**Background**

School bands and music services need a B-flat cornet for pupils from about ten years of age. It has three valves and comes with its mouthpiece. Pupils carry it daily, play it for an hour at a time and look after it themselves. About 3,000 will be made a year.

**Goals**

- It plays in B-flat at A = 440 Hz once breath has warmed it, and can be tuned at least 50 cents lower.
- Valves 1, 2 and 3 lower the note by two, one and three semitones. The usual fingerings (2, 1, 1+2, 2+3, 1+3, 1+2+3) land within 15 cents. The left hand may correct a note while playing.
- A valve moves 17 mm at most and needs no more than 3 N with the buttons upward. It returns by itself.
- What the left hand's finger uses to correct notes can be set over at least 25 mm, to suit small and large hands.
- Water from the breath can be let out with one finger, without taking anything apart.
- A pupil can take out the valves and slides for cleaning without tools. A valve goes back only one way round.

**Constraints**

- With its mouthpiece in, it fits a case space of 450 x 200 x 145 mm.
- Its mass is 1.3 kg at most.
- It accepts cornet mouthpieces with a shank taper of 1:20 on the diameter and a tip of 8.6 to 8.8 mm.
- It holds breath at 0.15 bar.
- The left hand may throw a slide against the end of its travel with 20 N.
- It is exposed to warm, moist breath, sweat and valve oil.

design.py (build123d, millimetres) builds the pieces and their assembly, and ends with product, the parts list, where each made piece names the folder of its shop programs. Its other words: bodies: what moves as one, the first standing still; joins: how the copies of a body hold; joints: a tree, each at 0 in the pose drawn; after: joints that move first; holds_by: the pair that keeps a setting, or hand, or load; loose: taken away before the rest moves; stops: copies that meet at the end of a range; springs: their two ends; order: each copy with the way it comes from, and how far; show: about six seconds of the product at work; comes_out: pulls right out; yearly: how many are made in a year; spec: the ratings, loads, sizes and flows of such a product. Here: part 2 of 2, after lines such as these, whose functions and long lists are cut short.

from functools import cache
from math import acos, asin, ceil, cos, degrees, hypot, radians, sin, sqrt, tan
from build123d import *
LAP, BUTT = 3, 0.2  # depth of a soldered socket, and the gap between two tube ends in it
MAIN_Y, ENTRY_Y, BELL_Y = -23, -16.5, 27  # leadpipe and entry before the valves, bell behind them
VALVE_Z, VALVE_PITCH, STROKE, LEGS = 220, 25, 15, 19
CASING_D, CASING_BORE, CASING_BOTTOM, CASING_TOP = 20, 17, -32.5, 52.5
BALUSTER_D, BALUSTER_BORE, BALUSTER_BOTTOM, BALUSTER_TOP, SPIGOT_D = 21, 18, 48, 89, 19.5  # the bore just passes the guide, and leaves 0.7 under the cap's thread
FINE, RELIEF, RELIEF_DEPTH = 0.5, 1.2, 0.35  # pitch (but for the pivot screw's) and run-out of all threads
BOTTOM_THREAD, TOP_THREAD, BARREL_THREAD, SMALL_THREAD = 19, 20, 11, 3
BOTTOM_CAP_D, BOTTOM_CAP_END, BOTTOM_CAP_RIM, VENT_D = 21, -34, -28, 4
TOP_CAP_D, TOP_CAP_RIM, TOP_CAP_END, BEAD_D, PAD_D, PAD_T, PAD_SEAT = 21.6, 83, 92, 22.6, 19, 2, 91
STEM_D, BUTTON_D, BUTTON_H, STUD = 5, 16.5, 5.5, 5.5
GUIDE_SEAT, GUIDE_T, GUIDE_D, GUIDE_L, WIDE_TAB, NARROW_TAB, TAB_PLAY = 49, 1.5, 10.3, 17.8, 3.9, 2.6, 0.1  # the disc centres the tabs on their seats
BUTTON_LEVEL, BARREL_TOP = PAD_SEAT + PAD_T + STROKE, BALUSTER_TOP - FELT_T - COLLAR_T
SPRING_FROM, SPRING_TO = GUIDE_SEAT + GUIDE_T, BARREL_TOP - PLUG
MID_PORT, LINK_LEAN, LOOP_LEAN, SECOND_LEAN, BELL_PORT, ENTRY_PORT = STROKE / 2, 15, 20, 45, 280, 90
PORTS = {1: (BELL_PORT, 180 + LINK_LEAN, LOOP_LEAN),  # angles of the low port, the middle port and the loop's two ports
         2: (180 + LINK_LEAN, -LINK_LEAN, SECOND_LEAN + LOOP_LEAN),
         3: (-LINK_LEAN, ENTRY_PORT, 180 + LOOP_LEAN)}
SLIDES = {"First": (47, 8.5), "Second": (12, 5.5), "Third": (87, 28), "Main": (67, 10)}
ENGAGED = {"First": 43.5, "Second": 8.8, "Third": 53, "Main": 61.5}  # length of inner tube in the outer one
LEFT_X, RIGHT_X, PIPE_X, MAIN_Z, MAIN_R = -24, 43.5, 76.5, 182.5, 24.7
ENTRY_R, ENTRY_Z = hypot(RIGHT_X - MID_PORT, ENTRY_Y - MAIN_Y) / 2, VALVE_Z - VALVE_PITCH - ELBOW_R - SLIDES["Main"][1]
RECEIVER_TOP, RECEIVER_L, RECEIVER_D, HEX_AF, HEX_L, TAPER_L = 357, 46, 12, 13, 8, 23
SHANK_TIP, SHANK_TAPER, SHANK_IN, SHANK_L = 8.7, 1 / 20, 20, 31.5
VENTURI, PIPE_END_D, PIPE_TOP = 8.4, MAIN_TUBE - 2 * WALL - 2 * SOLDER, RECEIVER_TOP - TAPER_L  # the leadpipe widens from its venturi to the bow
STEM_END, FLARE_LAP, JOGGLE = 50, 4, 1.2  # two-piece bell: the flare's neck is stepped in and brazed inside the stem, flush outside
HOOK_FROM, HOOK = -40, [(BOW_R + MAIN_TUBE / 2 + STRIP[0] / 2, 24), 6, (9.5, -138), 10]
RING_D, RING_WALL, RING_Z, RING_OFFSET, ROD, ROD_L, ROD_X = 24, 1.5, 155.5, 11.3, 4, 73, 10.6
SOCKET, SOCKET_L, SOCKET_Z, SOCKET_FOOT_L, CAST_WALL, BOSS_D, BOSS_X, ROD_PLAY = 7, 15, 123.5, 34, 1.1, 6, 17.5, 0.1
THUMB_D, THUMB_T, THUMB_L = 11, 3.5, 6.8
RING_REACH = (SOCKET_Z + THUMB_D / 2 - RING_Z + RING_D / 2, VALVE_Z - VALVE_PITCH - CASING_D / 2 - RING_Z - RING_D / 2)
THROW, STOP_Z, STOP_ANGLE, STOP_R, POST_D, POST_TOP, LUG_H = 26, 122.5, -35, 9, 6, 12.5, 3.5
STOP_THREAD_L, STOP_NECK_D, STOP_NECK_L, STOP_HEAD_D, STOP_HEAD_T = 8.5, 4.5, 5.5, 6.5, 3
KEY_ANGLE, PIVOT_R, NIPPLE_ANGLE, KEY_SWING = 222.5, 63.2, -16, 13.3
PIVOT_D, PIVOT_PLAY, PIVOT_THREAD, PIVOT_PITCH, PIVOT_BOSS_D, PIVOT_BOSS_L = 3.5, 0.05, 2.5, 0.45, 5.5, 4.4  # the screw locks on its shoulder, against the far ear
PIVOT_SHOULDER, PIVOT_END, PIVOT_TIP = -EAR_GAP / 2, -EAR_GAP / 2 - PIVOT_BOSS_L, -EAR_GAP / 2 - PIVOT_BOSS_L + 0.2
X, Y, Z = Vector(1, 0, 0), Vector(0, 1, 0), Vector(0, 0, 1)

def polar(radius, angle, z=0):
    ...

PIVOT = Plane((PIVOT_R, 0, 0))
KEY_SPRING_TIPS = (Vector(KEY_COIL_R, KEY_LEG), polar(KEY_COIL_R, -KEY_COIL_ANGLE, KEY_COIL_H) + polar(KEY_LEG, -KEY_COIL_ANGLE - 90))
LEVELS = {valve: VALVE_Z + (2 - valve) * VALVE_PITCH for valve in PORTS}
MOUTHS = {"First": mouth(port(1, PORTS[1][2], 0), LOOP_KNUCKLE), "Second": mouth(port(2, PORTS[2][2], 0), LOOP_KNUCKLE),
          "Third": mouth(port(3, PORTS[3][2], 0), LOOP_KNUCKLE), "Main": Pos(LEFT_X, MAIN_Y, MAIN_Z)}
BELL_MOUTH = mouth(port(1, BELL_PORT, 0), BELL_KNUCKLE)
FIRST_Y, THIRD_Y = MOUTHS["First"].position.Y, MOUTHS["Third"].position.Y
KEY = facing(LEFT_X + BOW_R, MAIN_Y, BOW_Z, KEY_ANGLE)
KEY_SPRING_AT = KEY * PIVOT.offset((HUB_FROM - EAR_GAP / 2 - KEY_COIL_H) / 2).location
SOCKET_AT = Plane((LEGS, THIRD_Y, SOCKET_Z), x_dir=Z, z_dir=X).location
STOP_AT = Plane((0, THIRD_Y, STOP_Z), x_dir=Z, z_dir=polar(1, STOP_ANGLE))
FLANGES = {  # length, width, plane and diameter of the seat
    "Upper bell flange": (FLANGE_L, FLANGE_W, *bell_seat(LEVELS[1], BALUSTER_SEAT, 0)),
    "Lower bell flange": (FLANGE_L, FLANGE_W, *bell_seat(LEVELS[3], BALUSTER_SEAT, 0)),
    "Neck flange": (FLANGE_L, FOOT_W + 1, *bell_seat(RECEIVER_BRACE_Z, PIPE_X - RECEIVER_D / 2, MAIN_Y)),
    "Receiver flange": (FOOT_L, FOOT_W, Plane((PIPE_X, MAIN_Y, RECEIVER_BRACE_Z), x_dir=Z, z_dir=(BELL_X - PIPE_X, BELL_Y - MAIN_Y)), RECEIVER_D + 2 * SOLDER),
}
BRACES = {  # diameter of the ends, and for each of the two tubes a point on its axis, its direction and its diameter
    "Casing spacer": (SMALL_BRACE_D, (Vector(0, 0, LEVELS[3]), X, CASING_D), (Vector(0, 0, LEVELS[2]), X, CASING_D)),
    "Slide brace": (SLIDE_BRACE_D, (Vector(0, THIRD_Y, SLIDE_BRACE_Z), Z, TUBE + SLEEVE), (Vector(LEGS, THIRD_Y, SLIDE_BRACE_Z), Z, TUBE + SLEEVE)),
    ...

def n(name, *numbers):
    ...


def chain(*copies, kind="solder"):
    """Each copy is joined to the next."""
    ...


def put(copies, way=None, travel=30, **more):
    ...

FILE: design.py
def unit(name, steps, way=None, travel=30, **more):
    return [{"group": name, "steps": steps}, put("@" + name, way, travel, **more)]


def outward(angle):
    """The way in which a port at that angle faces."""
    return Vector(0, -sin(radians(angle)), cos(radians(angle)))


def on_bow(angle):
    return polar(1, angle).rotate(Axis.X, 90)

def made(names, material, finish, **more):
    return {name: {"folder": name.lower().replace(" ", "_"), "material": material, "finish": finish, **more} for name in names.split(", ")}


def thread(male, d, start, end, pitch=FINE):
    return {"male": male, "d": d, "pitch": pitch, "from": [0, 0, start], "to": [0, 0, end]}


ORDINAL = {1: "First", 2: "Second", 3: "Third"}
CASINGS = {v: f"{name} casing-1" for v, name in ORDINAL.items()}
SECOND_WAY = outward(SECOND_LEAN)
PIECES = {
    **made("Link knuckle, Loop knuckle, Bell knuckle, Entry knuckle top half, Entry knuckle bottom half, Crook half, Main crook, Entry bow, "
           "Leadpipe, Front bow, Saddle foot, Stop lug, Thumb saddle, Finger hook, Rim wire, Bell crook front half, Bell crook back half, "
           + ", ".join(f"{slide} {tube}" for slide in SLIDES for tube in ("outer tube", "ferrule", "inner tube")), "brass C260", "brass"),
    **made(", ".join(FLANGES), "brass C260", "brass"),
    **made("Bell ferrule", "brass C260", "brass", folder="first_ferrule"),
    **made("Bell", "brass C260", "brass", set=True),
    **made(", ".join(BRACES) + ", Pull knob, Nipple, Receiver", "brass C360", "brass"),
    **made("First casing, Second casing, Third casing", "brass C360", "brass", threads=[thread(True, BOTTOM_THREAD, CASING_BOTTOM, BOTTOM_CAP_RIM - RELIEF)]),
    **made("Baluster", "brass C360", "brass", threads=[thread(True, TOP_THREAD, BALUSTER_TOP, TOP_CAP_RIM + RELIEF)]),
    **made("First piston, Second piston, Third piston", "stainless steel 304", "stainless steel"),
    **made("Spring barrel", "brass C360", "brass", threads=[thread(False, BARREL_THREAD, BARREL_TOP, SPRING_TO - 1)]),
    **made("Stem", "brass C360", "nickel", threads=[thread(True, BARREL_THREAD, SPRING_TO, BARREL_TOP - RELIEF), thread(False, SMALL_THREAD, BUTTON_LEVEL, BUTTON_LEVEL - STUD - 1)]),
    **made("Button", "brass C360", "nickel", threads=[thread(True, SMALL_THREAD, -STUD, -RELIEF)]),
    **made("Top cap", "brass C360", "nickel", threads=[thread(False, TOP_THREAD, TOP_CAP_RIM, BALUSTER_TOP)]),
    **made("Bottom cap", "brass C360", "nickel", threads=[thread(False, BOTTOM_THREAD, BOTTOM_CAP_RIM, CASING_BOTTOM)]),
    **made("Thumbscrew", "brass C360", "nickel", threads=[thread(True, SMALL_THREAD, 0, THUMB_L - RELIEF)]),
    **made("Stop screw", "brass C360", "nickel", threads=[thread(True, SMALL_THREAD, 0, STOP_THREAD_L - RELIEF)]),
    **made("Stop post", "brass C360", "brass", threads=[{**thread(False, SMALL_THREAD, 0, 0), "from": [0, POST_D / 2, STOP_R], "to": [0, -POST_D / 2, STOP_R]}]),
    **made("Ring socket", "brass CC754S", "brass", threads=[thread(False, SMALL_THREAD, BOSS_X, ROD_X + ROD / 2)]),
    **made("Finger ring, Ring rod", "brass C260", "nickel"),
    **made("Mouthpiece", "brass C360", "silver"),
    **made("Key holder", "brass CC754S", "brass", threads=[{**thread(False, PIVOT_THREAD, 0, 0, PIVOT_PITCH), "from": [PIVOT_R, 0, PIVOT_SHOULDER], "to": [PIVOT_R, 0, PIVOT_END]}]),
    **made("Key lever", "brass CC754S", "nickel"),
    **made("Pivot screw", "stainless steel 303", "stainless steel", threads=[thread(True, PIVOT_THREAD, PIVOT_TIP, PIVOT_SHOULDER - RELIEF, PIVOT_PITCH)]),
    **made("Valve spring, Key spring", "stainless spring steel 301", "stainless steel"),
    **made("Guide", "acetal (POM)", "white plastic"),
    **made("Felt", "felt", "green felt"),
    **made("Pad", "rubber NBR", "black rubber"),
    **made("Cork", "cork", "cork"),
}

product = {
    "name": "Cornet",
    "yearly": 3000,
    "pieces": PIECES,

    "bodies": {
        "body": [CASINGS[2]],
        **{f"piston {v}": [f"{name} piston-1", f"Spring barrel-{v}", f"Stem-{v}", f"Felt-{v}", f"Button-{v}"] for v, name in ORDINAL.items()},
        "first slide": n("Crook half", 1, 2) + ["First ferrule-1", "First inner tube-1", "First outer tube-2", "Pull knob-1", "Saddle foot-1", "Thumb saddle-1"],
        "second slide": n("Crook half", 3, 4) + n("Second ferrule", 1, 2) + n("Second inner tube", 1, 2) + ["Pull knob-2"],
        "third slide": n("Crook half", 5, 6) + ["Third ferrule-1", "Third inner tube-1", "Third outer tube-2", "Slide brace-1", "Ring socket-1", "Stop lug-1"],
        "main slide": ["Main crook-1"] + n("Main ferrule", 1, 2) + n("Main inner tube", 1, 2),
        "ring": ["Finger ring-1", "Ring rod-1"],
        "thumbscrew": ["Thumbscrew-1"],
        "key": ["Key lever-1", "Cork-1"],
        "mouthpiece": ["Mouthpiece-1"],
    },
    "joins": [  # tube ends are sized to their sockets by hand; the valve block, all seams, the flare, the leadpipe in its bow, the braces on their flanges, the stop and the ring are silver-brazed by torch, and only the rest is soft solder
        *[j for v, name in ORDINAL.items() for j in chain(CASINGS[v], f"Baluster-{v}") + chain(f"{name} piston-1", f"Spring barrel-{v}") + chain(f"Top cap-{v}", f"Pad-{v}", kind="glue")],
        *[j for tie in n("Link knuckle", 1) + n("Casing spacer", 1, 2) for j in chain(CASINGS[3], tie, CASINGS[2])],
        *[j for tie in n("Link knuckle", 2) + n("Casing spacer", 3, 4) for j in chain(CASINGS[2], tie, CASINGS[1])],
        *chain("First outer tube-1", "Loop knuckle-1", CASINGS[1], "Loop knuckle-2", "First ferrule-2", "First inner tube-2"),
        *chain("Second outer tube-1", "Loop knuckle-3", CASINGS[2], "Loop knuckle-4", "Second outer tube-2"),
        *chain("Stop post-1", "Third outer tube-1", "Loop knuckle-5", CASINGS[3], "Loop knuckle-6", "Third ferrule-2", "Third inner tube-2"),
        *[j for v, ends in ((1, ("First ferrule-1", "First outer tube-2")), (2, n("Second ferrule", 1, 2)), (3, ("Third ferrule-1", "Third outer tube-2")))
          for a, b in [n("Crook half", 2 * v - 1, 2 * v)] for j in chain(a, b, ends[0], a, ends[1], b) + chain(ends[0], f"{ORDINAL[v]} inner tube-1")],
        *chain("Second ferrule-2", "Second inner tube-2"),
        *chain("Pull knob-1", "Crook half-2"), *chain("Pull knob-2", "Crook half-4"),
        *chain("First outer tube-2", "Saddle foot-1", "Thumb saddle-1"),
        *chain("Third ferrule-1", "Slide brace-1", "Third outer tube-2", "Ring socket-1"), *chain("Third outer tube-2", "Stop lug-1"),
        *chain("Finger ring-1", "Ring rod-1"),
        *chain("Main inner tube-1", "Main ferrule-1", "Main crook-1", "Main ferrule-2", "Main inner tube-2"),
        *chain("Entry knuckle top half-1", "Entry knuckle bottom half-1", CASINGS[3], "Entry knuckle top half-1", "Main ferrule-3", "Entry knuckle bottom half-1"),
        *chain("Third ferrule-2", "Entry brace-1", "Main ferrule-3", "Entry bow-1", "Main outer tube-2"),
        *[j for k in (1, 2) for j in chain(CASINGS[3], f"Main brace-{2 * k - 1}", f"Main outer tube-{k}", f"Main brace-{2 * k}", CASINGS[1])],
        *chain("Main outer tube-1", "Front bow-1", "Leadpipe-1", "Receiver-1", "Receiver flange-1", "Receiver brace-1", "Neck flange-1", "Bell crook front half-1"),
        *chain("Baluster-3", "Leadpipe brace-1", "Leadpipe-1", "Upper leadpipe brace-1", "Baluster-1", "Upper bell brace-1", "Upper bell flange-1",
               "Bell crook front half-1", "Lower bell flange-1", "Lower bell brace-1", "Baluster-3"),
        *chain("Third outer tube-1", "Bow brace-1", "Front bow-1", "Finger hook-1"), *chain("Nipple-1", "Front bow-1", "Key holder-1"), *chain("Bell-1", "Rim wire-1"),
        *chain("Bell crook front half-1", "Bell crook back half-1", "Bell-1", "Bell crook front half-1", "Bell ferrule-1", "Bell crook back half-1"),
        *chain("Bell ferrule-1", "Bell knuckle-1", CASINGS[1]),
        *chain("Key lever-1", "Cork-1", kind="glue"),
    ],
    "joints": [
        *[{"name": f"valve {v}", "type": "slide", "on": "body", "moves": f"piston {v}", "at": [0, 0, z], "axis": -X, "range": [0, STROKE]} for v, z in LEVELS.items()],
        *[{"name": f"{slide.lower()} tuning", "type": "slide", "on": "body", "moves": f"{slide.lower()} slide", "at": at.position, "axis": Plane(at).z_dir,
           **({"range": [0, THROW]} if slide == "Third" else {"range": [0, ENGAGED[slide]], "comes_out": True}),
           "holds_by": [f"{slide} inner tube-1", f"{slide} outer tube-1"]} for slide, at in MOUTHS.items()],
        {"name": "clamp", "type": "screw", "on": "third slide", "moves": "thumbscrew", "at": SOCKET_AT.position, "axis": X, "pitch": FINE, "range": [0, 3600], "comes_out": True},
        {"name": "ring reach", "type": "slide", "on": "third slide", "moves": "ring", "at": [LEGS + ROD_X, THIRD_Y, SOCKET_Z], "axis": Z, "range": RING_REACH,
         "after": {"clamp": 360}, "holds_by": ["Thumbscrew-1", "Ring rod-1"]},
        {"name": "water key", "type": "hinge", "on": "body", "moves": "key", "at": (KEY * PIVOT.location).position, "axis": -Y, "range": [0, KEY_SWING]},
        {"name": "shank", "type": "slide", "on": "body", "moves": "mouthpiece", "at": [PIPE_X, MAIN_Y, RECEIVER_TOP], "axis": Z, "range": [0, SHANK_IN + 5], "loose": True},
    ],
    "stops": [
        *[{"joint": f"valve {v}", "at": at, "between": [f"{a}-{v}", f"{b}-{v}"]} for v in PORTS for at, a, b in ((0, "Felt", "Top cap"), (STROKE, "Button", "Pad"))],
        *[{"joint": f"{slide.lower()} tuning", "at": 0, "between": [f"{slide} ferrule-1", f"{slide} outer tube-1"]} for slide in SLIDES],
        {"joint": "third tuning", "at": THROW, "between": ["Stop lug-1", "Stop screw-1"]},
        *[{"joint": "ring reach", "at": at, "between": ["Finger ring-1", copy]} for at, copy in zip(RING_REACH, ("Thumbscrew-1", CASINGS[3]))],
        {"joint": "water key", "at": 0, "between": ["Cork-1", "Nipple-1"]},
        {"joint": "water key", "at": KEY_SWING, "between": ["Key lever-1", "Front bow-1"]},
    ],
    "springs": [
        *[{"copy": f"Valve spring-{v}", "from": ["body", [SPRING_FROM, 0, z]], "to": [f"piston {v}", [SPRING_TO, 0, z]]} for v, z in LEVELS.items()],
        {"copy": "Key spring-1", "from": ["body", (KEY_SPRING_AT * Pos(KEY_SPRING_TIPS[1])).position], "to": ["key", (KEY_SPRING_AT * Pos(KEY_SPRING_TIPS[0])).position]},
    ],
    "order": [
        put(CASINGS[3]),
        put("Link knuckle-1", outward(-LINK_LEAN)), put(n("Casing spacer", 1, 2), Z), put(CASINGS[2], outward(LINK_LEAN)),
        put("Link knuckle-2", outward(-LINK_LEAN)), put(n("Casing spacer", 3, 4), Z), put(CASINGS[1], outward(LINK_LEAN)),
        *[put(n("Loop knuckle", 2 * v - 1, 2 * v), outward(PORTS[v][2])) for v in PORTS],
        put("Bell knuckle-1", outward(BELL_PORT)),
        *unit("entry knuckle", [put("Entry knuckle bottom half-1"), put("Entry knuckle top half-1", X)], -Y),
        put(n("Baluster", 1, 2, 3), X),
        put(["First outer tube-1", "First ferrule-2", "Bell ferrule-1"], Z), put("First inner tube-2", Z),
        put(n("Second outer tube", 1, 2), SECOND_WAY),
        put(["Third outer tube-1", "Third ferrule-2"], -Z), put("Third inner tube-2", -Z), put("Stop post-1", STOP_AT.z_dir, 6),
        put(["Upper bell brace-1", "Lower bell brace-1"], Y),
        {"group": "bell crook", "steps": [put("Bell crook back half-1"), put("Bell crook front half-1", -Y), put(["Upper bell flange-1", "Lower bell flange-1", "Neck flange-1"], -Y)]},
        *unit("bell", [put("Rim wire-1"), put("Bell-1", -Z, STEM_END + 2 * FLARE_LAP), put("@bell crook", Z)], path=[Z * 6, Y * 60]),
        put(n("Main brace", 1, 2, 3, 4) + ["Leadpipe brace-1", "Upper leadpipe brace-1", "Entry brace-1", "Bow brace-1", "Receiver brace-1"], -Y),
        *unit("entry", [put("Entry bow-1"), put(["Main outer tube-2", "Main ferrule-3"], Z)], path=[-Z * 4, -Y * 40]),
        *unit("leadpipe", [put("Front bow-1"), put(["Leadpipe-1", "Main outer tube-1"], Z), put("Receiver-1", Z), put("Receiver flange-1", Y),
                           put("Finger hook-1", on_bow(HOOK_FROM + 12)), put("Nipple-1", on_bow(KEY_ANGLE + NIPPLE_ANGLE)), put("Key holder-1", on_bow(KEY_ANGLE))], -Y, 60),
        *unit("first slide", [put("Crook half-1"), put("Crook half-2", -Y), put("Pull knob-1", -Y), put(["First ferrule-1", "First outer tube-2"], -Z), put("First inner tube-1", -Z),
                              put("Saddle foot-1", X), put("Thumb saddle-1", X)], Z, 60),
        *unit("second slide", [put("Crook half-3"), put("Crook half-4", outward(SECOND_LEAN + 90)), put("Pull knob-2", outward(SECOND_LEAN + 90)),
                               put(n("Second ferrule", 1, 2), -SECOND_WAY), put(n("Second inner tube", 1, 2), -SECOND_WAY)], SECOND_WAY),
        {"group": "ring", "steps": [put("Ring rod-1"), put("Finger ring-1", X)]},
        *unit("third slide", [put("Crook half-5"), put("Crook half-6", Y), put(["Third ferrule-1", "Third outer tube-2"], Z), put("Slide brace-1", Z, 100), put("Third inner tube-1", Z),
                              put("Stop lug-1", -X, 6), put("Ring socket-1", X), put("@ring", Z, 60), put("Thumbscrew-1", X)], path=[-Z * (ENGAGED["Third"] + 2), -Y * 60]),
        put("Stop screw-1", STOP_AT.y_dir, STOP_THREAD_L + 1),
        *unit("main slide", [put("Main crook-1"), put(n("Main ferrule", 1, 2), -Z), put(n("Main inner tube", 1, 2), -Z)], Z, 70),
        put(n("Bottom cap", 1, 2, 3), -X),
        *[step for v, name in ORDINAL.items() for step in unit(f"piston {v}", [
            put(f"{name} piston-1"), put(f"Spring barrel-{v}", X),
            put(f"Guide-{v}", turn={"at": [GUIDE_SEAT + GUIDE_T / 2, 0, LEVELS[v]], "axis": Z, "angle": 90}, path=[X * STROKE / 2, Z * GUIDE_L]),
            put(f"Valve spring-{v}", X, 40), put(f"Stem-{v}", X), put(f"Felt-{v}", X)], X, 110)],
        put(n("Top cap", 1, 2, 3), X), put(n("Pad", 1, 2, 3), X), put(n("Button", 1, 2, 3), X),
        put("Key spring-1", on_bow(KEY_ANGLE)),
        *unit("key", [put("Key lever-1"), put("Cork-1", -on_bow(KEY_ANGLE + NIPPLE_ANGLE), 10)], on_bow(KEY_ANGLE)),
        put("Pivot screw-1", -Y),
        put("Mouthpiece-1", Z),
    ],
    "spec": {
        "size": [176, 128, 406], "grams": 1150,
        "flows": [{"of": "air", "bar": 0.15, "in": [MID_PORT, ENTRY_Y, ENTRY_Z + LAP], "out": BELL_MOUTH.position, "bore": VENTURI,
                   "open": {f"valve {v}": at for v in PORTS}} for at in (0, STROKE)],  # from mouth to mouth of the valve block, with the valves up and down: nowhere narrower than the leadpipe
        "work": [{"drive": f"valve {v}", "by": "finger", "out": f"valve {v}", "travel": STROKE} for v in PORTS],
    },
    "show": [
        {"move": {"main tuning": 12}, "seconds": 0.8},
        {"move": {"valve 1": STROKE}, "seconds": 0.4},
        {"move": {"valve 2": STROKE}, "seconds": 0.4},
        {"move": {"valve 1": 0, "valve 3": STROKE}, "seconds": 0.4},
        {"move": {"valve 1": STROKE, "third tuning": 22, "first tuning": 10}, "seconds": 0.9},
        {"move": {"third tuning": 0, "first tuning": 0}, "seconds": 0.7},
        {"move": {"valve 1": 0, "valve 2": 0, "valve 3": 0}, "seconds": 0.4},
        {"move": {"water key": KEY_SWING}, "seconds": 0.6},
        {"move": {"water key": 0}, "seconds": 0.5},
        {"move": {"main tuning": 0}, "seconds": 0.8},
    ],
}
